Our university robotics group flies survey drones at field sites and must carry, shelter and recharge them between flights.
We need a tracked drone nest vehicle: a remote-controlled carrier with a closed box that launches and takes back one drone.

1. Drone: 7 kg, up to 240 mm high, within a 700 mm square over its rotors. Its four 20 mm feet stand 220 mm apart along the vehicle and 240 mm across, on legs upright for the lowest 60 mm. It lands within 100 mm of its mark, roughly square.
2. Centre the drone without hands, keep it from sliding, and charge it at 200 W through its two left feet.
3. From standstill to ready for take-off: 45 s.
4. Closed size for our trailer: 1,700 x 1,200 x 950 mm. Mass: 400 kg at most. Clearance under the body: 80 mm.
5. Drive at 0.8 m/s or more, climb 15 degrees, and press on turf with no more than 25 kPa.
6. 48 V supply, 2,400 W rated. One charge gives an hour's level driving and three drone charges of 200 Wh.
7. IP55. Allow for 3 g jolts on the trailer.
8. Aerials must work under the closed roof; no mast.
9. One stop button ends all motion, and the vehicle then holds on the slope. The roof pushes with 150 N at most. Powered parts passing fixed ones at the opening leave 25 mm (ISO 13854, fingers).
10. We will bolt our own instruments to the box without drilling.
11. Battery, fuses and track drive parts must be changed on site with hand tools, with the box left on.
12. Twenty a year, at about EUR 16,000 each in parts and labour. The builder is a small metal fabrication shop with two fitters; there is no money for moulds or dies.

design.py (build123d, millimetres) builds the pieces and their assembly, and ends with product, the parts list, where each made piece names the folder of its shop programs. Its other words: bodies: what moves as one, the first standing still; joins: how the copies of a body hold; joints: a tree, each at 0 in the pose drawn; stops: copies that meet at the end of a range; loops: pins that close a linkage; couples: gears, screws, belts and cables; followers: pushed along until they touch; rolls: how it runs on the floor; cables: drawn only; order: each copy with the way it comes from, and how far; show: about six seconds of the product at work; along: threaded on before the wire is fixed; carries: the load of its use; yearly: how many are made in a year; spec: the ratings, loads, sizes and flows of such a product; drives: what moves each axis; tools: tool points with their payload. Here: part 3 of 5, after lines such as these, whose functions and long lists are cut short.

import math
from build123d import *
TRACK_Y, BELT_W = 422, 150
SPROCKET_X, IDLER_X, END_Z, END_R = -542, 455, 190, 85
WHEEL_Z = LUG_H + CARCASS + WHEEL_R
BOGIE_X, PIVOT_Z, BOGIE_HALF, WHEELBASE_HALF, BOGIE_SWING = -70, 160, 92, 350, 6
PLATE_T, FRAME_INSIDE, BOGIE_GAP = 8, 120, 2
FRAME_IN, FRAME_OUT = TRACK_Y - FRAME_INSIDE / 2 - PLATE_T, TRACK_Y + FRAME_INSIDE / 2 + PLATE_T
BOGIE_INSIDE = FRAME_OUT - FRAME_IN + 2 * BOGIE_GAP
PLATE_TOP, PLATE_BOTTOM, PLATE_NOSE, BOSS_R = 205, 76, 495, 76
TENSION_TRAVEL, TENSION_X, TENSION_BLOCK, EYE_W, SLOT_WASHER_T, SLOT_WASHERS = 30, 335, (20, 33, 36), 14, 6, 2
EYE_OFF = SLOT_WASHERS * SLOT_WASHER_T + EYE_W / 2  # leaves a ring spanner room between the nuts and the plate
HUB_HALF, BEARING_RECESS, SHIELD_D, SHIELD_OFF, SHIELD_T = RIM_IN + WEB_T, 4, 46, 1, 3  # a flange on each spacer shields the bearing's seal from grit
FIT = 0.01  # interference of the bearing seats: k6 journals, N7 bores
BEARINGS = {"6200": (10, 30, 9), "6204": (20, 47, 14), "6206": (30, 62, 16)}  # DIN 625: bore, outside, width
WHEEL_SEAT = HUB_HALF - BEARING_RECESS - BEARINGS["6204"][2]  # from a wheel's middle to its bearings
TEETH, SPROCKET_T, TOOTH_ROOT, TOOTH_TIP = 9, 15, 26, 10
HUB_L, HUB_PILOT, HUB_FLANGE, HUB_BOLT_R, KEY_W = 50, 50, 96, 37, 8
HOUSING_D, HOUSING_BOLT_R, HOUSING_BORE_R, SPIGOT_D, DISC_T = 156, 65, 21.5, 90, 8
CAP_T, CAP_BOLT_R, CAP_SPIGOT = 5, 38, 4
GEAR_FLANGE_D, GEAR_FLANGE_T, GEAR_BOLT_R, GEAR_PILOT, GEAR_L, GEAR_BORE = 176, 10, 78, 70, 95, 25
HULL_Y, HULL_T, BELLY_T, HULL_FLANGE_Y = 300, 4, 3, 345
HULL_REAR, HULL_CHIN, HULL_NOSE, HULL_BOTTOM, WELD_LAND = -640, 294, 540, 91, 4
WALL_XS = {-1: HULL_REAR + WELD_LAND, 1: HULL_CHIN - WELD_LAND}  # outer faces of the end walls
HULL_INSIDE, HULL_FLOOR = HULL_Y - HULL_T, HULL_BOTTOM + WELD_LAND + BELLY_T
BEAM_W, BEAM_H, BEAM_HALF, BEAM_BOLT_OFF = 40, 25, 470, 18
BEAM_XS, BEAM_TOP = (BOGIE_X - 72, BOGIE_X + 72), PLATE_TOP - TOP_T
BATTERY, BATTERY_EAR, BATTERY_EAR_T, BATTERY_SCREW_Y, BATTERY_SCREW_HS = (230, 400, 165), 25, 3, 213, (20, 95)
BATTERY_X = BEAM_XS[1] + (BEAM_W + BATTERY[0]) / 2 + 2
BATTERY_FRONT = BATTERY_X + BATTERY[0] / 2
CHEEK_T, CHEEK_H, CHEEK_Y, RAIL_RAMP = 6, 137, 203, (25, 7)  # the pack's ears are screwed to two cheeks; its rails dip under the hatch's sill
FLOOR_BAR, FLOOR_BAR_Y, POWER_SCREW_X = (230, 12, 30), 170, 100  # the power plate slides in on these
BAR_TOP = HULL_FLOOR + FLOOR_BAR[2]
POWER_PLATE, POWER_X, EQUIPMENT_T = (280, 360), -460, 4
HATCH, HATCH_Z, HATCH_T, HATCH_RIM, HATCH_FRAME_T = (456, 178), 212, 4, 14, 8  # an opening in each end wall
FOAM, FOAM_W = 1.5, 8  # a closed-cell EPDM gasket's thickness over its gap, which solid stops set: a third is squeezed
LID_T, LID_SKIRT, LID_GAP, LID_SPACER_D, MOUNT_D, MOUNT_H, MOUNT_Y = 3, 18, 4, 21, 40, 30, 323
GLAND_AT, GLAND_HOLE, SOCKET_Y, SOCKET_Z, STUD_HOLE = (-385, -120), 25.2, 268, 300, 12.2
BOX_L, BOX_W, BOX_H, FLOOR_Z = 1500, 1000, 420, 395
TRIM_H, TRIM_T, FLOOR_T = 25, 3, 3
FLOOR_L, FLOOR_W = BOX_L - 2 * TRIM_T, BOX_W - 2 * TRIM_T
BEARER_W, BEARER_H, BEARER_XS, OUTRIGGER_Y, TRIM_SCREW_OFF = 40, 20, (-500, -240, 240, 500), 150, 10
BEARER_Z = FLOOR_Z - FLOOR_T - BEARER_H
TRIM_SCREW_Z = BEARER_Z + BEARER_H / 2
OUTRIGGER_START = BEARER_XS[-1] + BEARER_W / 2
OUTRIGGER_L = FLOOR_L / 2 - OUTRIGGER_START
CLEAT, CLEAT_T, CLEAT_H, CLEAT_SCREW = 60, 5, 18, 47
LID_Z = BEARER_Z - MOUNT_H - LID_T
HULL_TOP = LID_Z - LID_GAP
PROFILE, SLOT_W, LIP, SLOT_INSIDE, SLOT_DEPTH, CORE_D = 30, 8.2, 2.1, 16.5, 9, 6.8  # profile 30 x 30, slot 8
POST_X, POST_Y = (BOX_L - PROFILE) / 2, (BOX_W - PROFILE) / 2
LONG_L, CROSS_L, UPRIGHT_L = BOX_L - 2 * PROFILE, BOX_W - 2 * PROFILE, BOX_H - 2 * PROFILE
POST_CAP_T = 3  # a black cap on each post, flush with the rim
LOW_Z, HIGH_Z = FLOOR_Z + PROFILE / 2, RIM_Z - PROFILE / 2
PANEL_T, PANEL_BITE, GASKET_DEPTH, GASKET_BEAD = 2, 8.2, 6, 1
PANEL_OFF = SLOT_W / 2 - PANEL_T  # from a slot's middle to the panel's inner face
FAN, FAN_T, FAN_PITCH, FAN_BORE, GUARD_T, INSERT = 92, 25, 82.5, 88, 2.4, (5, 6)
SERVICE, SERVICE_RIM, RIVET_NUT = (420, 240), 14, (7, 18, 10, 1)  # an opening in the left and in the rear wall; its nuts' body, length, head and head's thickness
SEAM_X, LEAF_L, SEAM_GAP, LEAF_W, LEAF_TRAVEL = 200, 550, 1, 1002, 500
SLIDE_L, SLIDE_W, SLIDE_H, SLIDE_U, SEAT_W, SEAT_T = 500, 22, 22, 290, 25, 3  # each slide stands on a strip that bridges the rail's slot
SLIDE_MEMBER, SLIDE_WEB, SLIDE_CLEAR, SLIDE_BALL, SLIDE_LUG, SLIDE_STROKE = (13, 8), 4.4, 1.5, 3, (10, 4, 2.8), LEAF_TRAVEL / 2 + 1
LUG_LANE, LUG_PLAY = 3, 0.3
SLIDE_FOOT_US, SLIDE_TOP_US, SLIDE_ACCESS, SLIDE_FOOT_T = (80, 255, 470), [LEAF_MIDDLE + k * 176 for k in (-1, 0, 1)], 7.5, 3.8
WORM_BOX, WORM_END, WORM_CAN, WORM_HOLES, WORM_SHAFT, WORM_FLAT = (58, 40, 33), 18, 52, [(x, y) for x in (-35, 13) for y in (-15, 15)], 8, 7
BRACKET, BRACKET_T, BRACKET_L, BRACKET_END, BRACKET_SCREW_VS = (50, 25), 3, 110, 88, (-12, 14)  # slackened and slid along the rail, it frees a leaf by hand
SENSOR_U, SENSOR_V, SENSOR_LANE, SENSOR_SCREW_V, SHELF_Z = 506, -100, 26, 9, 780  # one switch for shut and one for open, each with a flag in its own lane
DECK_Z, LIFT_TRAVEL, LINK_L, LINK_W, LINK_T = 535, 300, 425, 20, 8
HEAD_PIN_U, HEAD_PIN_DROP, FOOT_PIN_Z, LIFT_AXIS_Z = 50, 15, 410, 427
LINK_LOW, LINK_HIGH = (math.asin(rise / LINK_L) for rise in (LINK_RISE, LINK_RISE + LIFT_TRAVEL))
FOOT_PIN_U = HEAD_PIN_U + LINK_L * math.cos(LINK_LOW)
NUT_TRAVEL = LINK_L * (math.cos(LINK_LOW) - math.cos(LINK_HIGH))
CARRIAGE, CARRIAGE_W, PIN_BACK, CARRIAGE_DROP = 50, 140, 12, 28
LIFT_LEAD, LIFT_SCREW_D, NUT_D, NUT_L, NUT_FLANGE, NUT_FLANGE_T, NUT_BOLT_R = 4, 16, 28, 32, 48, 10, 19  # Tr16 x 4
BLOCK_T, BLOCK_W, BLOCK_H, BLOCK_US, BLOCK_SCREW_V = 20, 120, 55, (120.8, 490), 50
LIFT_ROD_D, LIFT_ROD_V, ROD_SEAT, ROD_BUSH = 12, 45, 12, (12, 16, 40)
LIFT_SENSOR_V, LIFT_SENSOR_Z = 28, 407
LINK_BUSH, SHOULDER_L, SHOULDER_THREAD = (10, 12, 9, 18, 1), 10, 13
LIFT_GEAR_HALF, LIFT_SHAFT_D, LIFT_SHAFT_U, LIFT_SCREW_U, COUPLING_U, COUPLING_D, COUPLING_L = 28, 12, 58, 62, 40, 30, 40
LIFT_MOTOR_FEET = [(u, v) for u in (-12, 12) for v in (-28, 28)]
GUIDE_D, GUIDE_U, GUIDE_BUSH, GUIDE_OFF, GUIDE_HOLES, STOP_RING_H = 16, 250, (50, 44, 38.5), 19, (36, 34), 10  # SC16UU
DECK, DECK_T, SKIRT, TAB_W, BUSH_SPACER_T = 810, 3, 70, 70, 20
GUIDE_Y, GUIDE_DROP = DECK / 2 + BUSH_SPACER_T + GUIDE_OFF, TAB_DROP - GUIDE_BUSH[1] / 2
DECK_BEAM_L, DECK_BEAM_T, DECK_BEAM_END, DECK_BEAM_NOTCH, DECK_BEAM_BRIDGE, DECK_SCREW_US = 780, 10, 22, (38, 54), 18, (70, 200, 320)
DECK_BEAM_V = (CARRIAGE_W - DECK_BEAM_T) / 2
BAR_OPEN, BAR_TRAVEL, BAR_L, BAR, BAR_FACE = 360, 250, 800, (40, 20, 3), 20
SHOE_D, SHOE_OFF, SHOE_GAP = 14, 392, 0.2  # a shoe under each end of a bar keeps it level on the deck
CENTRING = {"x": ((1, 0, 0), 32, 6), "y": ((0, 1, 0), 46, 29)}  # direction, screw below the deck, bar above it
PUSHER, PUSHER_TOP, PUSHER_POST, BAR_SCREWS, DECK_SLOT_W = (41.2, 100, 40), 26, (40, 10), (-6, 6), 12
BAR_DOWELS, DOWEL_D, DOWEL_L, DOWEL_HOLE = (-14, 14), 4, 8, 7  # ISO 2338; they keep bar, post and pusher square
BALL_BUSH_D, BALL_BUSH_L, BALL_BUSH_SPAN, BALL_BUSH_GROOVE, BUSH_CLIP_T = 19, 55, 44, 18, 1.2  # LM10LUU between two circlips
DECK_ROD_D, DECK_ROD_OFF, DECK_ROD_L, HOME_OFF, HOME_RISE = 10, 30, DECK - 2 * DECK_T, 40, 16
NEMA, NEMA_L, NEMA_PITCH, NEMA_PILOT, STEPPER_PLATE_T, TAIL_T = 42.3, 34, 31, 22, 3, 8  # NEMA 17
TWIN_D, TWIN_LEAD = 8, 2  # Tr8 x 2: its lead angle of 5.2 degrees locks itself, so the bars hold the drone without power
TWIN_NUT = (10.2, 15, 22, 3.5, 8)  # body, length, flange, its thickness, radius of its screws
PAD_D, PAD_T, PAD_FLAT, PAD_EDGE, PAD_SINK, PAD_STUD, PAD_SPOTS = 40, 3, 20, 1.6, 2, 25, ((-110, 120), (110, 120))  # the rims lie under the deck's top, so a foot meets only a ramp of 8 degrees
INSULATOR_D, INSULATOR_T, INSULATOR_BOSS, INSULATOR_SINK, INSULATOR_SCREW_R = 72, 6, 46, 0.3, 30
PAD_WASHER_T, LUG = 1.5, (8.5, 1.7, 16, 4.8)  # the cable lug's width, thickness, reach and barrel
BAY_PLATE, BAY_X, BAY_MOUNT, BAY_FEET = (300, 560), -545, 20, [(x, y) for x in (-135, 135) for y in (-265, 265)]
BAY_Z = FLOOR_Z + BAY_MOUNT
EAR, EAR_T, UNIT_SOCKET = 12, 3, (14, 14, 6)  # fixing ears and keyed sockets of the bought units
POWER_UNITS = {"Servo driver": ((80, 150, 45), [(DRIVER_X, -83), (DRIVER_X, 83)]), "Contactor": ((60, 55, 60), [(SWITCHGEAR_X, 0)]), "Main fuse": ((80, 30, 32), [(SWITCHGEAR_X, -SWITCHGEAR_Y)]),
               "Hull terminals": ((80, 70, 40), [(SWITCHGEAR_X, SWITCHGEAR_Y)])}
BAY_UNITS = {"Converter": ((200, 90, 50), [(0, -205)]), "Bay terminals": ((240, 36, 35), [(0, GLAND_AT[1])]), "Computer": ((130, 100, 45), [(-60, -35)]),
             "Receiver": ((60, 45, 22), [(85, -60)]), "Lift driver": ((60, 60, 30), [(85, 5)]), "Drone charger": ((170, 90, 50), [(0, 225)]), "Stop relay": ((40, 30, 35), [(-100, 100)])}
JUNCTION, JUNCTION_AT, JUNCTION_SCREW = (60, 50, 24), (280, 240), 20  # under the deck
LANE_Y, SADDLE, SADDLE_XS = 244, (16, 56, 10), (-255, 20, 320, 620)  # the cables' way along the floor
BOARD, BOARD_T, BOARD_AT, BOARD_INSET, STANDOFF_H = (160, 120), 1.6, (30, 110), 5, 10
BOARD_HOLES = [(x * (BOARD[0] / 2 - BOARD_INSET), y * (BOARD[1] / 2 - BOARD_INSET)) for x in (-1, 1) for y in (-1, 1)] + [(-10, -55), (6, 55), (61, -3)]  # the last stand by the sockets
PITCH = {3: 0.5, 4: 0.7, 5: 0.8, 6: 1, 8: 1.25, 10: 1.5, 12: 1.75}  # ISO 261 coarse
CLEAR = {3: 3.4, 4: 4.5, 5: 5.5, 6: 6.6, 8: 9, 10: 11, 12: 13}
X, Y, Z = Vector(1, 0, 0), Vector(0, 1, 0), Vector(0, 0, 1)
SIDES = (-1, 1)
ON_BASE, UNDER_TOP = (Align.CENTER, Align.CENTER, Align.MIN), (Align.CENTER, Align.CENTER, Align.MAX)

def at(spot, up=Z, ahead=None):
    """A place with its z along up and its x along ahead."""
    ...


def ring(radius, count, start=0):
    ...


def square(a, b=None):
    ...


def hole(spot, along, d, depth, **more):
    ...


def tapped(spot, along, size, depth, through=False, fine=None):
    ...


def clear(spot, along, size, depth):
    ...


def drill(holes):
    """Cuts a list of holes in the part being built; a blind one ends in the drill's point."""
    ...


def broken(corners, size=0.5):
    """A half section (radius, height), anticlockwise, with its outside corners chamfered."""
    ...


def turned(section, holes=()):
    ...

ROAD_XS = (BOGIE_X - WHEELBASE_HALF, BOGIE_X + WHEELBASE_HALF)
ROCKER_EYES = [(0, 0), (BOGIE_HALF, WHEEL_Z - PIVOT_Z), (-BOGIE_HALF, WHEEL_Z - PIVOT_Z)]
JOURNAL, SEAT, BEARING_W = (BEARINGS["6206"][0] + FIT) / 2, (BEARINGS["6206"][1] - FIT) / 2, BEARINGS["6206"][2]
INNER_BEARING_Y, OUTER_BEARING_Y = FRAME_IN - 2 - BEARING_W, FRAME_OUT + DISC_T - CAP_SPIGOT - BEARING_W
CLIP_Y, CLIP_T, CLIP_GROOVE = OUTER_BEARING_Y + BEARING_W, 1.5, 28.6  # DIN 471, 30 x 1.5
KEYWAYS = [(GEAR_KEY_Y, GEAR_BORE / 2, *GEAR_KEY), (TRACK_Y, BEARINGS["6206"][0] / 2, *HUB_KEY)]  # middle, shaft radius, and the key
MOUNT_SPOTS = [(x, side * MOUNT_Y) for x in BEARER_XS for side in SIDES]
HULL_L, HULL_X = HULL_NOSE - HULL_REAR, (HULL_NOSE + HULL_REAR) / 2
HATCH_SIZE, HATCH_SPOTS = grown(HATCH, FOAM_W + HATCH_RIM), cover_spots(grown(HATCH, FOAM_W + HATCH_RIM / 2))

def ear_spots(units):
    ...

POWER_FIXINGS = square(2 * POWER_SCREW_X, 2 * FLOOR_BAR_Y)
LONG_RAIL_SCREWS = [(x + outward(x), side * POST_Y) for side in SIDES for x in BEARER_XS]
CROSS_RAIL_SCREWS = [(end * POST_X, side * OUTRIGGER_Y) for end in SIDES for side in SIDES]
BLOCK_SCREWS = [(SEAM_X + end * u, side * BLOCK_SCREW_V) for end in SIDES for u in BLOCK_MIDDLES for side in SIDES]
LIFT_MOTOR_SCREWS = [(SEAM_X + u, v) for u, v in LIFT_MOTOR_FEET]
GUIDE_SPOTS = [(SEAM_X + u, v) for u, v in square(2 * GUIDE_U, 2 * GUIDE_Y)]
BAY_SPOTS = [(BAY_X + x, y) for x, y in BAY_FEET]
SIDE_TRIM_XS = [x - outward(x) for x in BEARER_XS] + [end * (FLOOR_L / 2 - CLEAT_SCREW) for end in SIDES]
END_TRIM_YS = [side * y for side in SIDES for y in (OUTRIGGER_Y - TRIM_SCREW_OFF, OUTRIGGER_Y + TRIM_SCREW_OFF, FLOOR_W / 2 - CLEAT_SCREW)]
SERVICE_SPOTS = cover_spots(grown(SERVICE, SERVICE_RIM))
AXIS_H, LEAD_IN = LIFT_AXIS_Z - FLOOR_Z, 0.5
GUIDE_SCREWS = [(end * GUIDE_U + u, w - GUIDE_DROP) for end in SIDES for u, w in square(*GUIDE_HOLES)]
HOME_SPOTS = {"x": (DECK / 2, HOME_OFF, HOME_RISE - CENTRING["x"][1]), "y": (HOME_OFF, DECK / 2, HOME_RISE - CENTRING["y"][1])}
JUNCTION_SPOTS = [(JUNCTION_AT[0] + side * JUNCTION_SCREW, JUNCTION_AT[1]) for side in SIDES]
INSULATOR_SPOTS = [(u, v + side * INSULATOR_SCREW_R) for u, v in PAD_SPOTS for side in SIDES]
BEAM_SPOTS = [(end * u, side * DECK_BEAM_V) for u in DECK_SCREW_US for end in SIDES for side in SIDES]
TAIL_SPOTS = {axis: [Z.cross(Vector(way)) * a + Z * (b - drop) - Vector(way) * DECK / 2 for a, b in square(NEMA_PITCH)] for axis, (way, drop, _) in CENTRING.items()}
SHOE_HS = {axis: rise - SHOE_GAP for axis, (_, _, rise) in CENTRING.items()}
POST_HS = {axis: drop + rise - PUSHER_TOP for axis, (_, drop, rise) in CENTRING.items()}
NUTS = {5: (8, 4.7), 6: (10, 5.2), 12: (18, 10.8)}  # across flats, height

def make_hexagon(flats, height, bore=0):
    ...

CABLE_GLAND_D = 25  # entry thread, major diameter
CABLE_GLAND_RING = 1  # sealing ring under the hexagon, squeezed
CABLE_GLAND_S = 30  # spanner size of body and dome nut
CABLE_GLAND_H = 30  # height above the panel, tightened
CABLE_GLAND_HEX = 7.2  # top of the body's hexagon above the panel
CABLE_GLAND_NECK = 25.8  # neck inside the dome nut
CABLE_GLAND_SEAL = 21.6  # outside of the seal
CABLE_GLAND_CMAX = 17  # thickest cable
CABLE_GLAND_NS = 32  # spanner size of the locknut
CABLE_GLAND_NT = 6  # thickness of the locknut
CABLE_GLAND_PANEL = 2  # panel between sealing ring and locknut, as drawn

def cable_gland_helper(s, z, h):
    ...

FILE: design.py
def make_cable_gland_seal():
    with BuildPart() as seal:
        with BuildSketch(Plane.XZ):
            Polygon((CABLE_GLAND_CMAX / 2, CABLE_GLAND_HEX), (CABLE_GLAND_SEAL / 2 - 0.05, CABLE_GLAND_HEX), (CABLE_GLAND_SEAL / 2 - 0.05, 0.7 * CABLE_GLAND_H), (CABLE_GLAND_CMAX / 2 + 0.6, 0.93 * CABLE_GLAND_H), (CABLE_GLAND_CMAX / 2, 0.93 * CABLE_GLAND_H), align=None)
        revolve(axis=Axis.Z)
        with BuildSketch():  # the sealing ring under the hexagon
            Circle(CABLE_GLAND_S / 2)
            Circle(CABLE_GLAND_D / 2 + 0.1, mode=Mode.SUBTRACT)
        extrude(amount=CABLE_GLAND_RING)
    return seal.part


def make_cable_gland_dome_nut():
    low, mouth = CABLE_GLAND_HEX + 1, CABLE_GLAND_CMAX / 2 + 0.7
    with BuildPart() as nut:
        add(cable_gland_helper(CABLE_GLAND_S, low, 0.64 * CABLE_GLAND_H - low))
        with BuildSketch(Plane.XZ):  # the rounded dome
            with BuildLine():
                Polyline((0, low), (0.48 * CABLE_GLAND_S, low), (0.48 * CABLE_GLAND_S, 0.7 * CABLE_GLAND_H))
                RadiusArc((0.48 * CABLE_GLAND_S, 0.7 * CABLE_GLAND_H), (mouth + 0.5, CABLE_GLAND_H), -0.42 * CABLE_GLAND_S)
                Polyline((mouth + 0.5, CABLE_GLAND_H), (0, CABLE_GLAND_H), (0, low))
            make_face()
        revolve(axis=Axis.Z)
        with BuildSketch(Plane.XZ):  # thread, then the cone that squeezes the seal
            Polygon((0, low - 1), (CABLE_GLAND_NECK / 2 + 0.05, low - 1), (CABLE_GLAND_NECK / 2 + 0.05, 0.67 * CABLE_GLAND_H), (CABLE_GLAND_SEAL / 2, 0.7 * CABLE_GLAND_H + 0.1), (mouth, 0.93 * CABLE_GLAND_H), (mouth, CABLE_GLAND_H + 1), (0, CABLE_GLAND_H + 1), align=None)
        revolve(axis=Axis.Z, mode=Mode.SUBTRACT)
    return nut.part


def make_cable_gland_locknut():
    with BuildPart() as nut:
        add(cable_gland_helper(CABLE_GLAND_NS, CABLE_GLAND_PANEL, CABLE_GLAND_NT), rotation=(180, 0, 0))
        Cylinder(CABLE_GLAND_D / 2 + 0.05, 4 * CABLE_GLAND_H, mode=Mode.SUBTRACT)
    return nut.part


def make_panel_head(front):
    """The part of a 22 mm panel device that goes in from outside."""
    return turned([(0, -14), (11, -14), (11, 0), *front])


def make_main_switch():
    with BuildPart() as switch:
        add(make_panel_head([(15, 0), (15, 5), (12, 8), (0, 8)]))
        with BuildSketch(Plane.XY.offset(8)):
            RectangleRounded(9, 22, 2)
        extrude(amount=14, taper=5)
    return switch.part


def make_stop_button():
    return make_panel_head([(15, 0), (15, 10), (10, 10), (10, 18), (20, 18), (20, 26), (14, 31), (0, 32)])


def make_charge_socket():
    return make_panel_head([(15, 0), (15, 4), (13, 4), (13, 18), (0, 18)])


def make_stud_head(d, height):
    """A flat round head on an M12 stud."""
    return turned([(0, -12), (6, -12), (6, 0), (d / 2, 0), (d / 2, height - 2), (d / 2 - 2, height), (0, height)])


def make_post_cap():
    with BuildPart() as cap:
        Box(PROFILE, PROFILE, POST_CAP_T, align=ON_BASE)
        chamfer(cap.edges().filter_by(Axis.Z), 1)
        Cylinder(CORE_D / 2 + 0.02, 6, align=UNDER_TOP)
    return cap.part


def make_contact_block():
    with BuildPart() as block:
        Box(30, 40, 42, align=ON_BASE)
        Cylinder(11, 15, align=ON_BASE, mode=Mode.SUBTRACT)
    return block.part


def make_fan():
    with BuildPart() as fan:
        with BuildSketch():
            RectangleRounded(FAN, FAN, 5)
            Circle(FAN_BORE / 2, mode=Mode.SUBTRACT)
            with Locations(*square(FAN_PITCH)):
                Circle(CLEAR[4] / 2, mode=Mode.SUBTRACT)
        extrude(amount=FAN_T)
        Cylinder(18, FAN_T - 2, align=ON_BASE)
        with PolarLocations(31, 7):
            with Locations((0, 0, FAN_T / 2)):
                Box(28, 20, 1.5, rotation=(40, 0, 0))
    return fan.part


def make_fan_guard():
    with BuildPart() as guard:
        with BuildSketch():
            for r in (44, 36, 28, 20, 12):
                Circle(r + 1)
                Circle(r - 1, mode=Mode.SUBTRACT)
            with PolarLocations(34, 4, 45):
                Rectangle(44, 2)
            with Locations(*square(FAN_PITCH)):
                Circle(4.5)
                Circle(CLEAR[4] / 2, mode=Mode.SUBTRACT)
        extrude(amount=GUARD_T)
    return guard.part


def make_insert():
    return turned([(2, -INSERT[1]), (INSERT[0] / 2, -INSERT[1]), (INSERT[0] / 2, 0), (2, 0)])


def make_proximity_switch(shoulder, length):
    """M8 x 1 barrel; z = 0 is its lock nut's face, and the sensing face lies shoulder above it."""
    with BuildPart() as switch:
        add(make_hexagon(13, 4).moved(Pos(0, 0, -4)))
        with Locations((0, 0, shoulder)):
            Cylinder(4, length, align=UNDER_TOP)
    return switch.part


BALL_ROWS = [(side * (SLIDE_MEMBER[0] + 1) / 2, SLIDE_H / 2 + up * 6) for side in SIDES for up in SIDES]
SLIDE_ACCESS_HOLES = [hole((u - SLIDE_U, 0, SLIDE_H), -Z, SLIDE_ACCESS, SLIDE_H - SLIDE_FOOT_T, through=True) for u in SLIDE_FOOT_US]


def make_slide_member(up):
    """The fixed member below (-1) or the one that carries the leaf (1); its lug runs in a groove of the runner's web."""
    width, height = SLIDE_MEMBER
    with BuildPart() as member:
        with BuildSketch(Plane.YZ):
            with Locations((0, (SLIDE_H + up * (SLIDE_H - height)) / 2)):
                Rectangle(width, height)
            with Locations(*BALL_ROWS):
                Circle(SLIDE_BALL / 2 + 0.05, mode=Mode.SUBTRACT)
        extrude(amount=SLIDE_L / 2, both=True)
        with Locations((-up * SLIDE_STROKE / 2, up * LUG_LANE, SLIDE_H / 2 + up * (SLIDE_H / 2 - height - SLIDE_LUG[2] / 2))):
            Box(*SLIDE_LUG)
        drill(SLIDE_ACCESS_HOLES)
        drill(SLIDE_HOLES if up > 0 else [clear((u - SLIDE_U, 0, 0), Z, 4, SLIDE_FOOT_T) for u in SLIDE_FOOT_US])
    return member.part


def make_slide_runner():
    """An H section, with its four rows of balls."""
    with BuildPart() as runner:
        with BuildSketch(Plane.YZ):
            with Locations((0, SLIDE_H / 2)):
                Rectangle(SLIDE_W, SLIDE_H - 2 * SLIDE_CLEAR)
                Rectangle(SLIDE_MEMBER[0] + 2, SLIDE_H, mode=Mode.SUBTRACT)
                Rectangle(SLIDE_W, SLIDE_WEB)
            with Locations(*BALL_ROWS):
                Circle(SLIDE_BALL / 2)
        extrude(amount=SLIDE_L / 2, both=True)
        reach = (SLIDE_STROKE + SLIDE_LUG[0]) / 2 + LUG_PLAY
        for up, length in ((-1, 2 * reach), (1, SLIDE_L)):
            with Locations((reach - length / 2, up * LUG_LANE, (SLIDE_H + up * SLIDE_WEB) / 2)):
                Box(length, SLIDE_LUG[1] + 1, SLIDE_WEB, mode=Mode.SUBTRACT)
        drill(SLIDE_ACCESS_HOLES)
    return runner.part


SLIDE_HOLES = [tapped((u - SLIDE_U, 0, SLIDE_H), -Z, 4, SLIDE_MEMBER[1], True) for u in SLIDE_TOP_US]
WORM_TAPS = [tapped((x, y, 0), -Z, 4, 6) for x, y in WORM_HOLES]
LIFT_MOTOR_TAPS = [tapped((u, v, -AXIS_H), Z, 5, 12) for u, v in LIFT_MOTOR_FEET]
STEPPER_TAPS = [tapped((x, y, 0), -Z, 3, 4.5) for x, y in square(NEMA_PITCH)]
JUNCTION_TAPS = [tapped((side * JUNCTION_SCREW, 0, JUNCTION[2]), -Z, 4, 8) for side in SIDES]
GUIDE_TAPS = [tapped((x, y, 0), Z, 5, 12) for x, y in square(*GUIDE_HOLES)]


def make_roof_gearmotor():
    with BuildPart() as motor:
        with Locations((WORM_END, 0, 0)):
            Box(*WORM_BOX, align=(Align.MAX, Align.CENTER, Align.MAX))
        fillet(motor.edges().filter_by(Axis.Z), 3)
        Cylinder(6.5, 1, align=ON_BASE)
        with Locations(at((WORM_END - WORM_BOX[0], 0, -WORM_BOX[2] / 2), -X)):
            Cylinder(15.75, WORM_CAN, align=ON_BASE)
        Cylinder(WORM_SHAFT / 2 + 0.05, 3 * WORM_BOX[2], mode=Mode.SUBTRACT)
        drill(WORM_TAPS)
    return motor.part


def make_roof_motor_shaft():
    with BuildPart() as shaft:
        with Locations((0, 0, -WORM_BOX[2])):
            Cylinder(WORM_SHAFT / 2, WORM_BOX[2] + 22, align=ON_BASE)
        with Locations((WORM_FLAT, 0, 4)):
            Box(WORM_SHAFT, WORM_SHAFT, 20, align=ON_BASE, mode=Mode.SUBTRACT)
    return shaft.part


def make_lift_gearmotor():
    with BuildPart() as motor:
        with Locations((0, 0, -AXIS_H)):
            Box(2 * LIFT_GEAR_HALF, 76, 66, align=ON_BASE)
        fillet(motor.edges().filter_by(Axis.X).group_by(Axis.Z)[-1], 12)
        with Locations(at((0, 38, 2), Y)):
            Cylinder(27.5, 130, align=ON_BASE)
        Cylinder(LIFT_SHAFT_D / 2 + 0.05, 2 * LIFT_GEAR_HALF, rotation=(0, 90, 0), mode=Mode.SUBTRACT)
        drill(LIFT_MOTOR_TAPS)
    return motor.part


def make_lift_screw():
    """Rolled Tr16 x 4 with its ends turned to 10, under the thread's core of 11.5; z is the distance from the deck's middle."""
    journal, r = (BEARINGS["6200"][0] + FIT) / 2, LIFT_SCREW_D / 2
    return turned(broken([(0, LIFT_SCREW_U), (journal, LIFT_SCREW_U), (journal, BLOCK_US[0]), (r, BLOCK_US[0]), (r, BLOCK_US[1]), (journal, BLOCK_US[1]), (journal, BLOCK_US[1] + 12), (0, BLOCK_US[1] + 12)]))


def make_coupling():
    motor, screw, middle = LIFT_SHAFT_D / 2 + 0.01, BEARINGS["6200"][0] / 2 + 0.01, COUPLING_L / 2
    return turned([(motor, 0), (COUPLING_D / 2, 0), (COUPLING_D / 2, COUPLING_L), (screw, COUPLING_L), (screw, middle), (motor, middle)])


def make_flanged_nut(bore, body, length, flange, t, spots, hole_d):
    section = [(bore / 2 + 0.05, t - length), (body / 2, t - length), (body / 2, 0), (flange / 2, 0), (flange / 2, t), (bore / 2 + 0.05, t)]
    return turned(section, [hole((x, y, t), -Z, hole_d, t, through=True) for x, y in spots])


def make_lift_nut():
    return make_flanged_nut(LIFT_SCREW_D, NUT_D, NUT_L + NUT_FLANGE_T, NUT_FLANGE, NUT_FLANGE_T, ring(NUT_BOLT_R, 4, 45), CLEAR[5])


def make_twin_nut():
    return make_flanged_nut(TWIN_D, *TWIN_NUT[:4], ring(TWIN_NUT[4], 2), CLEAR[3])


def make_stepper():
    with BuildPart() as stepper:
        Box(NEMA, NEMA, NEMA_L, align=UNDER_TOP)
        chamfer(stepper.edges().filter_by(Axis.Z), 4)
        Cylinder(NEMA_PILOT / 2, 2, align=ON_BASE)
        Cylinder(TWIN_D / 2 + 0.05, 90, mode=Mode.SUBTRACT)
        drill(STEPPER_TAPS)
    return stepper.part


def make_twin_screw():
    tip = STEPPER_PLATE_T + DECK + TAIL_T
    return turned([(0, 2 - NEMA_L), (TWIN_D / 2, 2 - NEMA_L), (TWIN_D / 2, tip), (0, tip)])


def make_guide_bush():
    with BuildPart() as bush:
        Box(*GUIDE_BUSH[:2], 32.5, align=ON_BASE)
        Box(30, *GUIDE_BUSH[1:], align=ON_BASE)
        with Locations((0, 0, GUIDE_OFF)):
            Cylinder(GUIDE_D / 2 + 0.03, GUIDE_BUSH[1], rotation=(90, 0, 0), mode=Mode.SUBTRACT)
        drill(GUIDE_TAPS)
    return bush.part


# ======== Layout: where each copy stands, which body carries it, and the order of assembly

# Screws that turn or shake go in with medium thread locker: running gear, drives, lift, centring and the board's standoffs.

PLACES, BODIES, JOINS, JOINTS, COUPLES, FOLLOWERS, LOOPS, STOPS, DRIVES = {}, {"chassis": []}, [], [], [], [], [], [], []
SIDE_NAME, END_NAME = {-1: "right", 1: "left"}, {-1: "rear", 1: "front"}
STANDING = (-Y, X)  # up and ahead of a flat piece that stands along the vehicle


def put(piece, place, body="chassis"):
    PLACES.setdefault(piece, []).append(place)
    name = f"{piece}-{len(PLACES[piece])}"
    BODIES.setdefault(body, []).append(name)
    return name


def copies(piece, shape):
    return [place * shape for place in PLACES[piece]]


def step(names, way=None, travel=60):
    names = [names] if isinstance(names, str) else list(names)
    return {"put": names, "from": tuple(way), "travel": travel} if way else {"put": names}


def group(name, steps, way=None, travel=60):
    return [{"group": name, "steps": steps}, step("@" + name, way, travel)]


def screws(piece, spots, way, body="chassis", travel=70, then=()):
    names = [put(piece, at(spot, way), body) for spot in spots]
    return {"put": names, "path": [tuple(move) for move in (way * travel, *then)]} if then else step(names, way, travel)


def join(how, a, *others):
    JOINS.extend([a, b, how] for b in others)


def joint(name, kind, on, spot, axis, **more):
    JOINTS.append({"name": name, "type": kind, "on": on, "moves": name, "at": tuple(Vector(spot)), "axis": tuple(axis), **more})


def bearing(size, place, shaft, shaft_body, housing, housing_body):
    inner, outer = put(f"Bearing {size} inner", place, shaft_body), put(f"Bearing {size} outer", place, housing_body)
    join("press", inner, shaft)
    join("press", outer, housing)
    return [inner, outer]

def wheel_set(name, wheel_piece, centre, carrier, bogie=False):
    """A wheel on its axle, with bearings and spacers."""
    axle, wheel = put("Bogie axle" if bogie else "Axle", at(centre, Y), carrier), put(wheel_piece, at(centre, Y), name)
    steps = [step(wheel), step(axle, Y, 150)]
    for side in SIDES:
        steps.append(step(bearing("6204", at(centre + Y * side * WHEEL_SEAT, Y * side), axle, carrier, wheel, name), Y * side))
        steps.append(step(put("Bogie spacer" if bogie else "Spacer", at(centre + Y * side * (HUB_HALF - BEARING_RECESS), Y * side), carrier), Y * side))
    joint(name, "hinge", carrier, centre, Y)
    return wheel, steps


def track_unit(s):
    side, out = SIDE_NAME[s], Y * s
    spot = lambda x, y, z: Vector(x, s * y, z)
    shaft_at = lambda y, way=out: at(spot(SPROCKET_X, y, END_Z), way, X)
    flat = lambda y: at((0, s * y + PLATE_T / 2, 0), *STANDING)
    axle_bolts = lambda piece, spots, half, body: [screws(piece, [spot(x, TRACK_Y + k * half, z) for x, z in spots], out * k, body) for k in SIDES]
    drive, bogie, frame_half = f"{side} track", f"{side} bogie", (FRAME_OUT - FRAME_IN) / 2

    top = put("Frame top", at((0, s * TRACK_Y, 0), *STANDING))
    plates = {-1: put("Inner plate", flat(FRAME_IN + PLATE_T / 2)), 1: put("Outer plate", flat(FRAME_OUT - PLATE_T / 2))}
    blocks = {k: put("Tension block", at(spot(TENSION_X, TRACK_Y + k * frame_half, END_Z), out * k, X)) for k in SIDES}
    steps = [step(top)]
    for k, plate in plates.items():
        join("weld", plate, top, blocks[k])  # MAG fillets
        steps += [step(plate, out * k), step(blocks[k], out * k)]
    bushes = {k: put("Pivot bush", at(spot(BOGIE_X, TRACK_Y + k * frame_half, PIVOT_Z), out * k)) for k in SIDES}
    for k in SIDES:
        join("press", bushes[k], plates[k])
        steps.append(step(bushes[k], out * k))

    inner, seal = put("Inner housing", shaft_at(HULL_Y)), put("Shaft seal", shaft_at(HULL_Y + 1))
    shaft, hub = put("Drive shaft", shaft_at(0), drive), put("Sprocket hub", shaft_at(TRACK_Y), drive)
    sprocket = put("Sprocket", at((SPROCKET_X, s * TRACK_Y + SPROCKET_T / 2, END_Z), *STANDING), drive)
    keys = [put(f"Key {length}", at(spot(SPROCKET_X + radius - depth, y, END_Z), X, Y), drive) for y, radius, length, _, depth in KEYWAYS]
    outer = put("Outer housing", shaft_at(FRAME_OUT))
    join("press", seal, inner)
    join("glue", inner, f"{side.capitalize()} hull side-1")  # flange sealant round bore and screws
    join("press", shaft, *keys)
    about = lambda radius, count, start, y: [spot(SPROCKET_X + u, y, END_Z + w) for u, w in ring(radius, count, start)]
    steps += group(f"{side} inner housing", [step(inner), step(seal, -out), step(bearing("6206", shaft_at(INNER_BEARING_Y), shaft, drive, inner, "chassis"), out)], -out)
    steps += [screws("Countersunk screw M8x65", about(HOUSING_BOLT_R, 6, 0, HULL_Y), -out), step(put("Shaft sleeve", shaft_at(INNER_BEARING_Y + BEARING_W), drive), out, 200)]
    steps += group(f"{side} sprocket", [step(hub), step(sprocket, -out), screws("Cap screw M8x25", about(HUB_BOLT_R, 6, 30, TRACK_Y - SPROCKET_T / 2), -out, drive)], -X, 220)
    steps += group(f"{side} shaft", [step(shaft), step(keys, X)], out, 320)
    steps += [step(outer, out), screws("Cap screw M8x16", about(HOUSING_BOLT_R, 6, 0, FRAME_OUT + DISC_T), out), step(bearing("6206", shaft_at(OUTER_BEARING_Y), shaft, drive, outer, "chassis"), out)]
    clip = put("Circlip", shaft_at(CLIP_Y), drive)
    join("snap", clip, shaft)
    steps += [step(clip, out), step(put("Bearing cap", shaft_at(FRAME_OUT + DISC_T)), out), screws("Cap screw M5x16", about(CAP_BOLT_R, 4, 45, FRAME_OUT + DISC_T + CAP_T), out)]
    joint(drive, "hinge", "chassis", spot(SPROCKET_X, TRACK_Y, END_Z), Y)

    wheels = {}
    for end, x in zip(SIDES, ROAD_XS):
        name = f"{side} {END_NAME[end]} wheel"
        wheels[name], built = wheel_set(name, "Road wheel", spot(x, TRACK_Y, WHEEL_Z), "chassis")
        steps += group(name, built, -Z, 160)
    steps += axle_bolts("Flange bolt M12x25", [(x, WHEEL_Z) for x in ROAD_XS], frame_half, "chassis")

    joint(bogie, "hinge", "chassis", spot(BOGIE_X, TRACK_Y, PIVOT_Z), Y, range=[-BOGIE_SWING, BOGIE_SWING], holds_by="load")
    eyes = [(BOGIE_X + x, PIVOT_Z + z) for x, z in ROCKER_EYES]
    rockers = {k: put("Rocker", at((BOGIE_X, s * (TRACK_Y + k * (BOGIE_INSIDE + PLATE_T) / 2) + PLATE_T / 2, PIVOT_Z), *STANDING), bogie) for k in SIDES}
    steps.append(step(put("Pivot pin", at(spot(BOGIE_X, TRACK_Y, PIVOT_Z), Y), bogie), out, 160))
    steps += [step(rockers[k], out * k) for k in SIDES] + axle_bolts("Flange bolt M12x25", eyes[:1], BOGIE_INSIDE / 2 + PLATE_T, bogie)
    for end, (x, z) in zip((1, -1), eyes[1:]):
        name = f"{side} {END_NAME[end]} bogie wheel"
        wheels[name], built = wheel_set(name, "Road wheel", spot(x, TRACK_Y, z), bogie, True)
        steps += group(name, built, -Z, 160)
    steps += axle_bolts("Flange bolt M12x25", eyes[1:], BOGIE_INSIDE / 2 + PLATE_T, bogie)

    tensioner, stop_nuts = f"{side} tensioner", {k: f"{side} stop nut {k + 2}" for k in SIDES}
    run_off = 360 * TENSION_TRAVEL / PITCH[12]
    joint(tensioner, "slide", "chassis", spot(IDLER_X, TRACK_Y, END_Z), -X, range=[0, TENSION_TRAVEL], after={name: run_off for name in stop_nuts.values()})
    setting = JOINTS[-1]
    wheels[f"{side} idler"], built = wheel_set(f"{side} idler", "Idler", spot(IDLER_X, TRACK_Y, END_Z), tensioner)
    steps += group(f"{side} idler", built, X, 200)
    for k in SIDES:  # eye bolts set the belt's tension, and the axle bolts clamp it
        y = TRACK_Y + k * (frame_half + EYE_OFF)
        nuts = {way: put("Nut M12", at(spot(TENSION_X + way * TENSION_BLOCK[0] / 2, y, END_Z), X * way, Z), body) for way, body in zip(SIDES, (tensioner, stop_nuts[k]))}
        steps += group(f"{tensioner} {k + 2}", [step(put("Eye bolt", at(spot(IDLER_X, y, END_Z), out * k, X), tensioner)), step(nuts[1], -X)], X, 170)
        steps += [step(nuts[-1], -X), *[step(put("Slot washer", at(spot(IDLER_X, TRACK_Y + k * (frame_half + n * SLOT_WASHER_T), END_Z), out * k), tensioner), Z) for n in range(SLOT_WASHERS)]]
        joint(stop_nuts[k], "screw", tensioner, spot(TENSION_X, y, END_Z), X, pitch=PITCH[12], range=[0, run_off])
        setting["holds_by"] = [nuts[1], blocks[k]]
    steps += axle_bolts("Flange bolt M12x50", [(IDLER_X, END_Z)], frame_half + EYE_OFF + EYE_W / 2, tensioner)

    order = group(f"{side} track unit", steps, out, 300) + [screws("Flange bolt M12x25", [spot(x, TRACK_Y + k * BEAM_BOLT_OFF, PLATE_TOP) for x in BEAM_XS for k in SIDES], Z)]
    gearmotor = [put("Track gearbox", shaft_at(HULL_INSIDE)), put("Track gear output", shaft_at(HULL_INSIDE), drive), put("Track motor", shaft_at(HULL_INSIDE))]
    order += [{"put": gearmotor, "path": [tuple(-out * 100), (0, 0, 300)]}, screws("Cap screw M8x30", about(GEAR_BOLT_R, 4, 45, HULL_INSIDE - GEAR_FLANGE_T), -out, travel=140, then=[Z * 300])]
    belt = put("Track", at((0, s * TRACK_Y, 0), *STANDING))
    COUPLES.extend({"follows": name, "drive": drive, "between": [wheel, sprocket], "belt": belt} for name, wheel in wheels.items())
    DRIVES.append({"joint": drive, "by": gearmotor[:2], "rated": 85, "peak": 200, "speed": 600, "brake": True})
    return order + [{"put": [belt], "in_place": "wound"}]  # an endless belt, levered on with the idler backed off


def units_on(plate_at, units):
    origin = Vector(plate_at) + Z * EQUIPMENT_T
    placed = [put(piece, at(origin + Vector(x, y))) for piece, (_, spots) in units.items() for x, y in spots]
    return [step(placed, Z), screws("Cap screw M4x8", [origin + Vector(x, y, EAR_T) for x, y in ear_spots(units)], Z)]


def panel_device(head, back, spot, out, wall):
    return [step(put(head, at(spot, out)), out), step(put(back, at(Vector(spot) - out * wall, -out)), -out)]


def gland(z, out, wall):
    spot = Vector(*GLAND_AT, z)
    outer = [put(f"Cable gland {part}", at(spot, out)) for part in ("body", "seal", "dome nut")]
    return [step(outer, out), step(put("Cable gland locknut", at(spot - out * (wall - CABLE_GLAND_PANEL), out)), -out)]


def hull():
    belly, sides = put("Belly", Location()), {s: put(f"{SIDE_NAME[s].capitalize()} hull side", Location()) for s in SIDES}
    beams = [put("Cross beam", at((x, 0, BEAM_TOP - BEAM_H))) for x in BEAM_XS]
    flange_nuts = {s: [put("Weld nut", at((x, s * MOUNT_Y, HULL_TOP - HULL_T), -Z)) for x in BEARER_XS] for s in SIDES}
    bars = [put("Floor bar", at((POWER_X, s * FLOOR_BAR_Y, HULL_FLOOR))) for s in SIDES]
    bars += [put("Battery rail", at((BATTERY_FRONT - BATTERY[0], s * FLOOR_BAR_Y + FLOOR_BAR[1] / 2, HULL_FLOOR), *STANDING)) for s in SIDES]
    cheeks = {s: put("Battery cheek", at((BATTERY_FRONT - BATTERY_EAR_T - (1 + s) * CHEEK_T / 2, 0, HULL_FLOOR), X * s, Y * s)) for s in SIDES}
    frames = {end: put("Hatch frame", at((WALL_XS[end], 0, HATCH_Z), X * end)) for end in SIDES}
    join("weld", belly, *sides.values(), *bars, *cheeks.values(), *frames.values())  # tight MAG seams; the top corners are filled and ground flush
    for s in SIDES:
        join("weld", sides[s], *beams, cheeks[s], *flange_nuts[s])
    order = [step(belly), step(bars, Z, 260), step(cheeks.values(), Z, 260), *[step(frames[end], X * end) for end in SIDES], *[step(sides[s], Y * s) for s in SIDES],
             step(flange_nuts[-1] + flange_nuts[1], -Z), step(beams, Y, 800)]
    order += track_unit(-1) + track_unit(1)
    plate = (POWER_X, 0, BAR_TOP)
    order += group("power plate", [step(put("Power plate", at(plate))), *units_on(plate, POWER_UNITS)], -X, 360)
    order += [screws("Cap screw M6x16", [(POWER_X + x, y, BAR_TOP + EQUIPMENT_T) for x, y in POWER_FIXINGS], Z), step(put("Battery", at((BATTERY_X, 0, BAR_TOP))), X, 300),
              screws("Cap screw M6x12", [(BATTERY_FRONT, s * BATTERY_SCREW_Y, BAR_TOP + h) for s in SIDES for h in BATTERY_SCREW_HS], X)]
    order += panel_device("Charge socket", "Socket nut", (WALL_XS[-1], SOCKET_Y, SOCKET_Z), -X, BELLY_T) + panel_device("Breather", "Thin nut", (WALL_XS[-1], -SOCKET_Y, SOCKET_Z), -X, BELLY_T)
    for end in SIDES:  # behind the rear hatch lie fuse, drivers and gearmotors, behind the front one the battery
        out = X * end
        seat = Vector(WALL_XS[end], 0, HATCH_Z) + out * HATCH_FRAME_T
        cover = put("Hatch", at(seat, out))
        soft = put("Hatch gasket", at(seat - out * HATCH_FRAME_T * (1 + FOAM) / 2, out))  # drawn at its free thickness, 12 in a gap of 8
        join("glue", cover, soft)
        order += group(f"{END_NAME[end]} hatch", [step(cover), step(soft, -out)], out) + [screws("Button screw M5x10", [seat + out * HATCH_T + Y * y + Z * z for y, z in HATCH_SPOTS], out)]
    lid, seal = put("Hull lid", at((HULL_X, 0, LID_Z + LID_T))), put("Lid gasket", at(((HULL_REAR + HULL_CHIN) / 2, 0, LID_Z - FOAM * LID_GAP)))
    join("glue", lid, seal)
    order += [step([put("Lid spacer", at((x, y, HULL_TOP))) for x, y in MOUNT_SPOTS], Z)] + group("lid", [step(lid), step(seal, -Z), *gland(LID_Z, -Z, LID_T)], Z)
    return order + [screws("Box mount", [(x, y, LID_Z + LID_T) for x, y in MOUNT_SPOTS], Z)]


def lift_unit(end):
    """Screw, carriage, guide rods and two links on one side of the motor."""
    name, out = END_NAME[end], X * end
    spot = lambda u, v=0, z=LIFT_AXIS_Z: Vector(SEAM_X + end * u, v, z)
    body, hand, face = f"{name} lift carriage", "Right" if end > 0 else "Left", FOOT_PIN_U + PIN_BACK
    carriage = put("Lift carriage", at(spot(face, 0, LIFT_AXIS_Z - CARRIAGE_DROP), out, Y * end), body)
    bushes = [put("Rod bush", at(spot(face - (CARRIAGE - ROD_BUSH[2]) / 2, s * LIFT_ROD_V), -out), body) for s in SIDES]
    screw, nut = put(f"{hand} lift screw", at(spot(0), out), "lift screws"), put(f"{hand} lift nut", at(spot(face), out), body)
    join("press", carriage, *bushes)
    steps = [step(carriage), step(bushes, out), step([screw, nut], out, 450), screws("Cap screw M5x20", [spot(face + NUT_FLANGE_T, v, LIFT_AXIS_Z + w) for v, w in ring(NUT_BOLT_R, 4, 45)], out, body)]
    rods = [put("Lift rod", at(spot(BLOCK_US[0] - ROD_SEAT + 0.5, s * LIFT_ROD_V), out)) for s in SIDES]
    steps.append(step(rods, out, 400))
    for u, way, switch in zip(BLOCK_US, (out, -out), ("Top switch", "Bottom switch")):  # each block's pockets face the carriage
        block = put("Lift block", at(spot(u, 0, FLOOR_Z), way, Z.cross(way)))
        built = [step(block), step(bearing("6200", at(spot(u), -way), screw, "lift screws", block, "chassis"), way)]
        if u == BLOCK_US[0]:
            buffers = [put("Rod buffer", at(spot(u, s * LIFT_ROD_V), out)) for s in SIDES]
            join("glue", block, *buffers)
            built.append(step(buffers, way))
        if end < 0:  # they see the carriage 4 mm off: at the top it stops 1.5 from them, at the bottom 3
            built.append(step(put(switch, at(spot(u, 0, LIFT_SENSOR_Z) + Z.cross(way) * LIFT_SENSOR_V - way * BLOCK_T, way)), -way))
        steps += group(f"{name} lift block {u:.0f}", built, -way, 80)
    coupling = put("Coupling", at(spot(COUPLING_U), out), "lift screws")
    join("clamp", coupling, screw, "Lift motor shaft-1")
    steps.append(step(coupling, -out))
    joint(body, "slide", "chassis", spot(FOOT_PIN_U), -out, range=[0, NUT_TRAVEL])
    pins = []
    for s in SIDES:
        foot, head = spot(FOOT_PIN_U, s * CARRIAGE_W / 2, FOOT_PIN_Z), spot(HEAD_PIN_U, s * CARRIAGE_W / 2, DECK_Z - HEAD_PIN_DROP)
        arm, flange = f"{name} {SIDE_NAME[s]} link", Y * s * (LINK_BUSH[4] + 0.5)
        link = put("Lift link", at(foot + flange, Y * s, (head - foot).normalized()), arm)
        bushes = [put("Link bush", at(pin + flange, -Y * s), arm) for pin in (foot, head)]
        join("press", link, *bushes)
        steps += group(arm, [step(link), step(bushes, -Y * s)], Y * s) + [screws("Shoulder screw", [foot], Y * s, body)]
        pins.append(screws("Shoulder screw", [head], Y * s, "lift"))
        joint(arm, "hinge", body, foot + flange + Y * s * LINK_T / 2, Y * end, range=[0, math.degrees(LINK_HIGH - LINK_LOW)])
        LOOPS.append({"between": [arm, "lift"], "at": tuple(head + flange + Y * s * LINK_T / 2), "axis": tuple(Y)})
    if end > 0:
        COUPLES.append({"follows": "lift screws", "drive": body, "ratio": 360 / LIFT_LEAD, "between": [screw, nut], "unit": True})
    return group(f"{name} lift unit", steps, out, 450), pins


def hammer_nuts(size, faces, out, along):
    """Slot nuts behind these spots of a profile's face."""
    return [put(f"Hammer nut M{size}", at(Vector(face) - out * LIP, out, along)) for face in faces]


def rail(piece, middle, along, nuts=()):
    """A rail with its slot nuts, and a button head at each end that slides into the next profile's slot."""
    length = LONG_L if piece == "Long rail" else CROSS_L
    name = put(piece, at(Vector(middle) - along * length / 2, along, Y if along == X else X))
    steps = [step(name)] + ([step(nuts, along, length)] if nuts else [])
    return name, steps + [screws("Button screw M8x20", [Vector(middle) + along * end * (length / 2 + LIP)], along * end) for end in SIDES]


RAILS, DRIVE_SCREW_VS = {}, [*BRACKET_SCREW_VS, *[SENSOR_V + s * SENSOR_SCREW_V for s in SIDES]]


def box_floor():
    under = FLOOR_Z - FLOOR_T
    motor = [put("Lift gearmotor", at((SEAM_X, 0, LIFT_AXIS_Z))), put("Lift motor shaft", at((SEAM_X - LIFT_SHAFT_U, 0, LIFT_AXIS_Z), X), "lift screws")]
    joint("lift screws", "hinge", "chassis", (SEAM_X, 0, LIFT_AXIS_Z), X)
    DRIVES.append({"joint": "lift", "by": motor, "rated": 440, "peak": 900, "speed": 20})  # the forces at the bottom, where they are least; the mean speed
    steps, pins = [step(put("Floor", at((0, 0, under)))), step(motor, Z), screws("Cap screw M5x12", [(x, y, under) for x, y in LIFT_MOTOR_SCREWS], -Z)], []
    for end in SIDES:
        built, head_pins = lift_unit(end)
        steps, pins = steps + built, pins + head_pins
    steps += [screws("Cap screw M6x16", [(x, y, under) for x, y in BLOCK_SCREWS], -Z), step([put("Guide shaft", at((x, y, FLOOR_Z))) for x, y in GUIDE_SPOTS], Z),
              screws("Cap screw M8x20", [(x, y, under) for x, y in GUIDE_SPOTS], -Z), step([put("Stop ring", at((x, y, FLOOR_Z))) for x, y in GUIDE_SPOTS], Z, 450),
              step([put("Bay mount", at((x, y, FLOOR_Z))) for x, y in BAY_SPOTS], Z), screws("Lock nut M6", [(x, y, under) for x, y in BAY_SPOTS], -Z)]
    saddles, grommet = [put("Cable saddle", at((x, LANE_Y, FLOOR_Z))) for x in SADDLE_XS], put("Grommet", at((*GLAND_AT, FLOOR_Z)))
    join("glue", "Floor-1", *saddles)
    join("snap", grommet, "Floor-1")
    steps += [step(saddles, Z), step(grommet, Z)]
    for s in SIDES:
        RAILS["low", "side", s], built = rail("Long rail", (0, s * POST_Y, LOW_Z), X, hammer_nuts(5, [(x, y, FLOOR_Z) for x, y in LONG_RAIL_SCREWS if y * s > 0], -Z, X))
        steps += group(f"{SIDE_NAME[s]} bottom rail", built, Z)
        RAILS["low", "end", s], built = rail("Cross rail", (s * POST_X, 0, LOW_Z), Y, hammer_nuts(5, [(x, y, FLOOR_Z) for x, y in CROSS_RAIL_SCREWS if x * s > 0], -Z, Y))
        steps += group(f"{END_NAME[s]} bottom rail", built, Z)
    middle = [step(put("Stringer", at((0, 0, BEARER_Z))))]
    for end in SIDES:
        out, inner, outer = X * end, *BEARER_XS[2:]
        bearers = [put("Bearer", at((end * x, 0, BEARER_Z), Z, out)) for x in (inner, outer)]
        middle += [step(bearers[0], out), screws("Cap screw M8x60", [(end * (inner + BEARER_W / 2), 0, TRIM_SCREW_Z)], out)]
        steps += group(f"{END_NAME[end]} bearer", [step(bearers[1]), step([put("Outrigger", at((end * (OUTRIGGER_START + OUTRIGGER_L / 2), s * OUTRIGGER_Y, BEARER_Z), Z, out)) for s in SIDES], out),
                                                   screws("Cap screw M8x60", [(end * (outer - BEARER_W / 2), s * OUTRIGGER_Y, TRIM_SCREW_Z) for s in SIDES], -out)], -Z)
    steps += group("middle bearers", middle, -Z)
    steps.append(screws("Cap screw M5x30", [(x, y, BEARER_Z) for x, y in LONG_RAIL_SCREWS + CROSS_RAIL_SCREWS], -Z))
    trim_z, head = FLOOR_Z - TRIM_H / 2, TRIM_SCREW_Z
    steps += [step(put("Side trim", at((0, s * FLOOR_W / 2, trim_z), Y * s, -X * s)), Y * s) for s in SIDES] + [step(put("End trim", at((s * FLOOR_L / 2, 0, trim_z), X * s, Y * s)), X * s) for s in SIDES]
    steps.append(step([put("Corner cleat", at((x, y, head - CLEAT_H / 2), Z, -X * math.copysign(1, x) if x * y > 0 else -Y * math.copysign(1, y))) for x, y in square(FLOOR_L, FLOOR_W)], -Z))
    for s in SIDES:
        steps += [screws("Button screw M5x12", [(x, s * BOX_W / 2, head) for x in SIDE_TRIM_XS], Y * s), screws("Button screw M5x12", [(s * BOX_L / 2, y, head) for y in END_TRIM_YS], X * s)]
    return group("box floor", steps, Z, 100) + [screws("Cap screw M8x30", [(x, y, FLOOR_Z) for x, y in MOUNT_SPOTS], Z)], pins


def electronics_bay():
    plate, board = Vector(BAY_X, 0, BAY_Z), Vector(BAY_X + BOARD_AT[0], BOARD_AT[1], BAY_Z + EQUIPMENT_T)
    steps = [step(put("Bay plate", at(plate))), *units_on(plate, BAY_UNITS), screws("Standoff", [board + Vector(x, y) for x, y in BOARD_HOLES], Z),
             step(put("Controller board", at(board + Z * STANDOFF_H)), Z), screws("Cap screw M3x6", [board + Vector(x, y, STANDOFF_H + BOARD_T) for x, y in BOARD_HOLES], Z)]
    return group("electronics", steps, Z, 120) + [screws("Lock nut M6", [(x, y, BAY_Z + EQUIPMENT_T) for x, y in BAY_SPOTS], Z)]


INSULATOR_DROP = DECK_T + INSULATOR_T
LUG_DROP = INSULATOR_DROP + PAD_WASHER_T + NUTS[5][1]
PAD_STACK = {"Pad washer": INSULATOR_DROP, "Nut M5": INSULATOR_DROP + PAD_WASHER_T, "Cable lug": LUG_DROP, "Lock nut M5": LUG_DROP + LUG[1]}  # the lug lies between two nuts, clear of the plastics


def pusher(centre, out, body):
    steps, spots = [step(put("Pusher", at(centre, Z, out), body))], [centre + Z.cross(out) * s * DECK_ROD_OFF for s in SIDES]
    bushes = [put("Ball bush", at(spot - out * BALL_BUSH_L / 2, out), body) for spot in spots]
    steps.append(step(bushes, out))
    for way in (out, -out):
        clips = [put("Bush circlip", at(spot + way * (BALL_BUSH_SPAN / 2 - BUSH_CLIP_T - 0.1), way, Z), body) for spot in spots]
        for clip, bush in zip(clips, bushes):
            join("snap", clip, bush)
        steps.append(step(clips, way, 20))
    return group(f"{body} pusher", steps, out)


def centring_bar(axis, seat, out, body):
    """A bar with its shoes, on its dowelled post; seat is the middle of the post's top."""
    along, foot = out.cross(Z), seat - Z * POST_HS[axis]
    post = put(f"Pusher post {axis}", at(foot, Z, out), body)
    upper, lower = ([put("Dowel", at(start + out * x), body) for x in BAR_DOWELS] for start in (seat + Z * (BAR[2] - DOWEL_L), foot - Z * DOWEL_L / 2))
    join("press", post, *upper, *lower)
    ends = [seat + along * end * SHOE_OFF for end in SIDES]
    built = [step(put("Centring bar", at(seat - out * BAR_FACE - along * BAR_L / 2, along, out), body)), step([put(f"Bar shoe {axis}", at(spot - Z * SHOE_HS[axis]), body) for spot in ends], -Z),
             screws("Button screw M4x8", [spot + Z * BAR[2] for spot in ends], Z, body)]
    return [*group(f"{body} post", [step(post), step(upper, Z), step(lower, -Z)], Z), *group(f"{body} bar", built, Z),
            screws("Cap screw M5x25" if axis == "x" else "Cap screw M5x65", [seat + out * x + Z * BAR[2] for x in BAR_SCREWS], Z, body)]


def deck(pins):
    middle = Vector(SEAM_X, 0, DECK_Z)
    beams = [put("Deck beam", at(middle + Y * (s * DECK_BEAM_V + DECK_BEAM_T / 2), *STANDING), "lift") for s in SIDES]
    joint("lift", "slide", "chassis", middle, Z, range=[0, LIFT_TRAVEL], after={"front leaf": LEAF_TRAVEL, "rear leaf": LEAF_TRAVEL})
    pads = [middle + Vector(u, v) for u, v in PAD_SPOTS]
    from_above = lambda spots: screws("Countersunk screw M4x10", [middle + Vector(u, v) for u, v in spots], Z, "lift")
    steps = [step(put("Deck", at(middle), "lift")), step([put("Pad insulator", at(p), "lift") for p in pads], -Z), from_above(INSULATOR_SPOTS),
             step([put("Charging pad", at(p - Z * PAD_SINK), "lift") for p in pads], Z), *[step([put(piece, at(p - Z * depth, -Z), "lift") for p in pads], -Z) for piece, depth in PAD_STACK.items()]]
    steps += [step(put("Junction box", at(middle + Vector(*JUNCTION_AT, -DECK_T - JUNCTION[2])), "lift"), -Z), from_above(JUNCTION_SPOTS)]
    for axis, (way, drop, rise) in CENTRING.items():
        way, centre = Vector(way), middle - Z * drop
        across, name, spindle = Z.cross(way), {1: f"centring {axis}", -1: f"centring {axis} opposite"}, f"centring screw {axis}"
        pushers = [part for end in SIDES for part in pusher(centre + way * end * BAR_OPEN, way * end, name[end])]
        lanes, face = [centre + across * s * DECK_ROD_OFF for s in SIDES], DECK / 2 + STEPPER_PLATE_T
        rods = [put("Deck rod", at(lane - way * DECK_ROD_L / 2, way), "lift") for lane in lanes]
        steps += group(f"pushers {axis}", [step(rods[0]), *pushers, step(rods[1], way, DECK)], -Z, 160)
        steps.append(screws("Button screw M5x12", [lane - way * DECK / 2 for lane in lanes], -way, "lift"))
        motor, screw, plate = (put(piece, at(centre + way * face, -way, across), body) for piece, body in (("Stepper", "lift"), ("Twin screw", spindle), ("Stepper plate", "lift")))
        seats = {end: centre + way * end * (BAR_OPEN - PUSHER[0] / 2) for end in SIDES}
        nuts = {end: put("Right twin nut" if end > 0 else "Left twin nut", at(seats[end], -way * end, across), name[end]) for end in SIDES}
        steps += group(f"stepper {axis}", [step([motor, screw, *nuts.values()]), step(plate, -way, DECK + 30),
                                           screws("Countersunk screw M3x6", [centre + way * DECK / 2 + across * a + Z * b for a, b in square(NEMA_PITCH)], -way, "lift")], -Z, 160)
        steps += [screws("Button screw M5x16", [lane + way * face for lane in lanes], way, "lift"), step(put("Tail bearing", at(centre - way * DECK / 2, -way, across), "lift"), -way),
                  screws("Cap screw M3x12", [middle + spot - way * TAIL_T for spot in TAIL_SPOTS[axis]], -way, "lift")]
        for end in SIDES:
            out = way * end
            steps.append(screws("Cap screw M3x10", [seats[end] - out * TWIN_NUT[3] + across * s * TWIN_NUT[4] for s in SIDES], -out, name[end], 20))
            steps += centring_bar(axis, middle + out * BAR_OPEN + Z * rise, out, name[end])
            joint(name[end], "slide", "lift", centre + out * BAR_OPEN, -out, range=[0, BAR_TRAVEL])
        steps.append(step(put("Home switch", at(middle + Vector(HOME_SPOTS[axis]), -way), "lift"), way))
        joint(spindle, "hinge", "lift", centre, way)
        COUPLES.extend([{"follows": spindle, "drive": name[1], "ratio": 360 / TWIN_LEAD, "between": [screw, nuts[1]], "unit": True},
                        {"follows": name[-1], "drive": spindle, "ratio": TWIN_LEAD / 360, "between": [nuts[-1], screw], "unit": True}])
        DRIVES.append({"joint": name[1], "by": [motor, screw], "rated": 60, "peak": 90, "speed": 20})
    for s in SIDES:
        steps += [step([put(piece, at(middle + Vector(end * GUIDE_U, s * v, -GUIDE_DROP), Y * s, X), "lift") for end in SIDES], Y * s) for piece, v in (("Bush spacer", DECK / 2), ("Guide bush", GUIDE_Y - GUIDE_OFF))]
        steps.append(screws("Cap screw M5x30", [middle + Vector(u, s * (DECK / 2 - DECK_T), w) for u, w in GUIDE_SCREWS], -Y * s, "lift"))
    return [step(beams, Z, 100), *pins, *group("deck", steps, Z, 450), from_above(BEAM_SPOTS)]


def strip(piece, start, along, across, host, how):
    """A length of extruded trim: it runs along from start, with its section's x across."""
    name = put(piece, at(start, along, across))
    join(how, name, host)
    return name


def gasket(length, face, along, into, normal, host):
    """A panel gasket in the slot that opens at face and goes into the profile; normal points from the gasket to the panel."""
    along = along if along.cross(-normal).dot(into) > 0 else -along
    piece = {LONG_L: "Long gasket", CROSS_L: "Cross gasket", UPRIGHT_L: "Short gasket"}[length]
    return step(strip(piece, face + normal * PANEL_OFF - along * length / 2, along, -normal, host, "snap"), -into, 30)


def service_door(panel, seat, out):
    fixings, wall = [seat + Z.cross(out) * x + Z * z for x, z in SERVICE_SPOTS], f"{panel}-1"
    nuts, seal = screws("Rivet nut", fixings, out), put("Service gasket", at(seat, out))
    join("crimp", wall, *nuts["put"])
    join("glue", wall, seal)
    return [nuts, step(seal, out), step(put("Service cover", at(seat + out * RIVET_NUT[3], out)), out), screws("Button screw M5x16", [spot + out * (RIVET_NUT[3] + PANEL_T) for spot in fixings], out)]
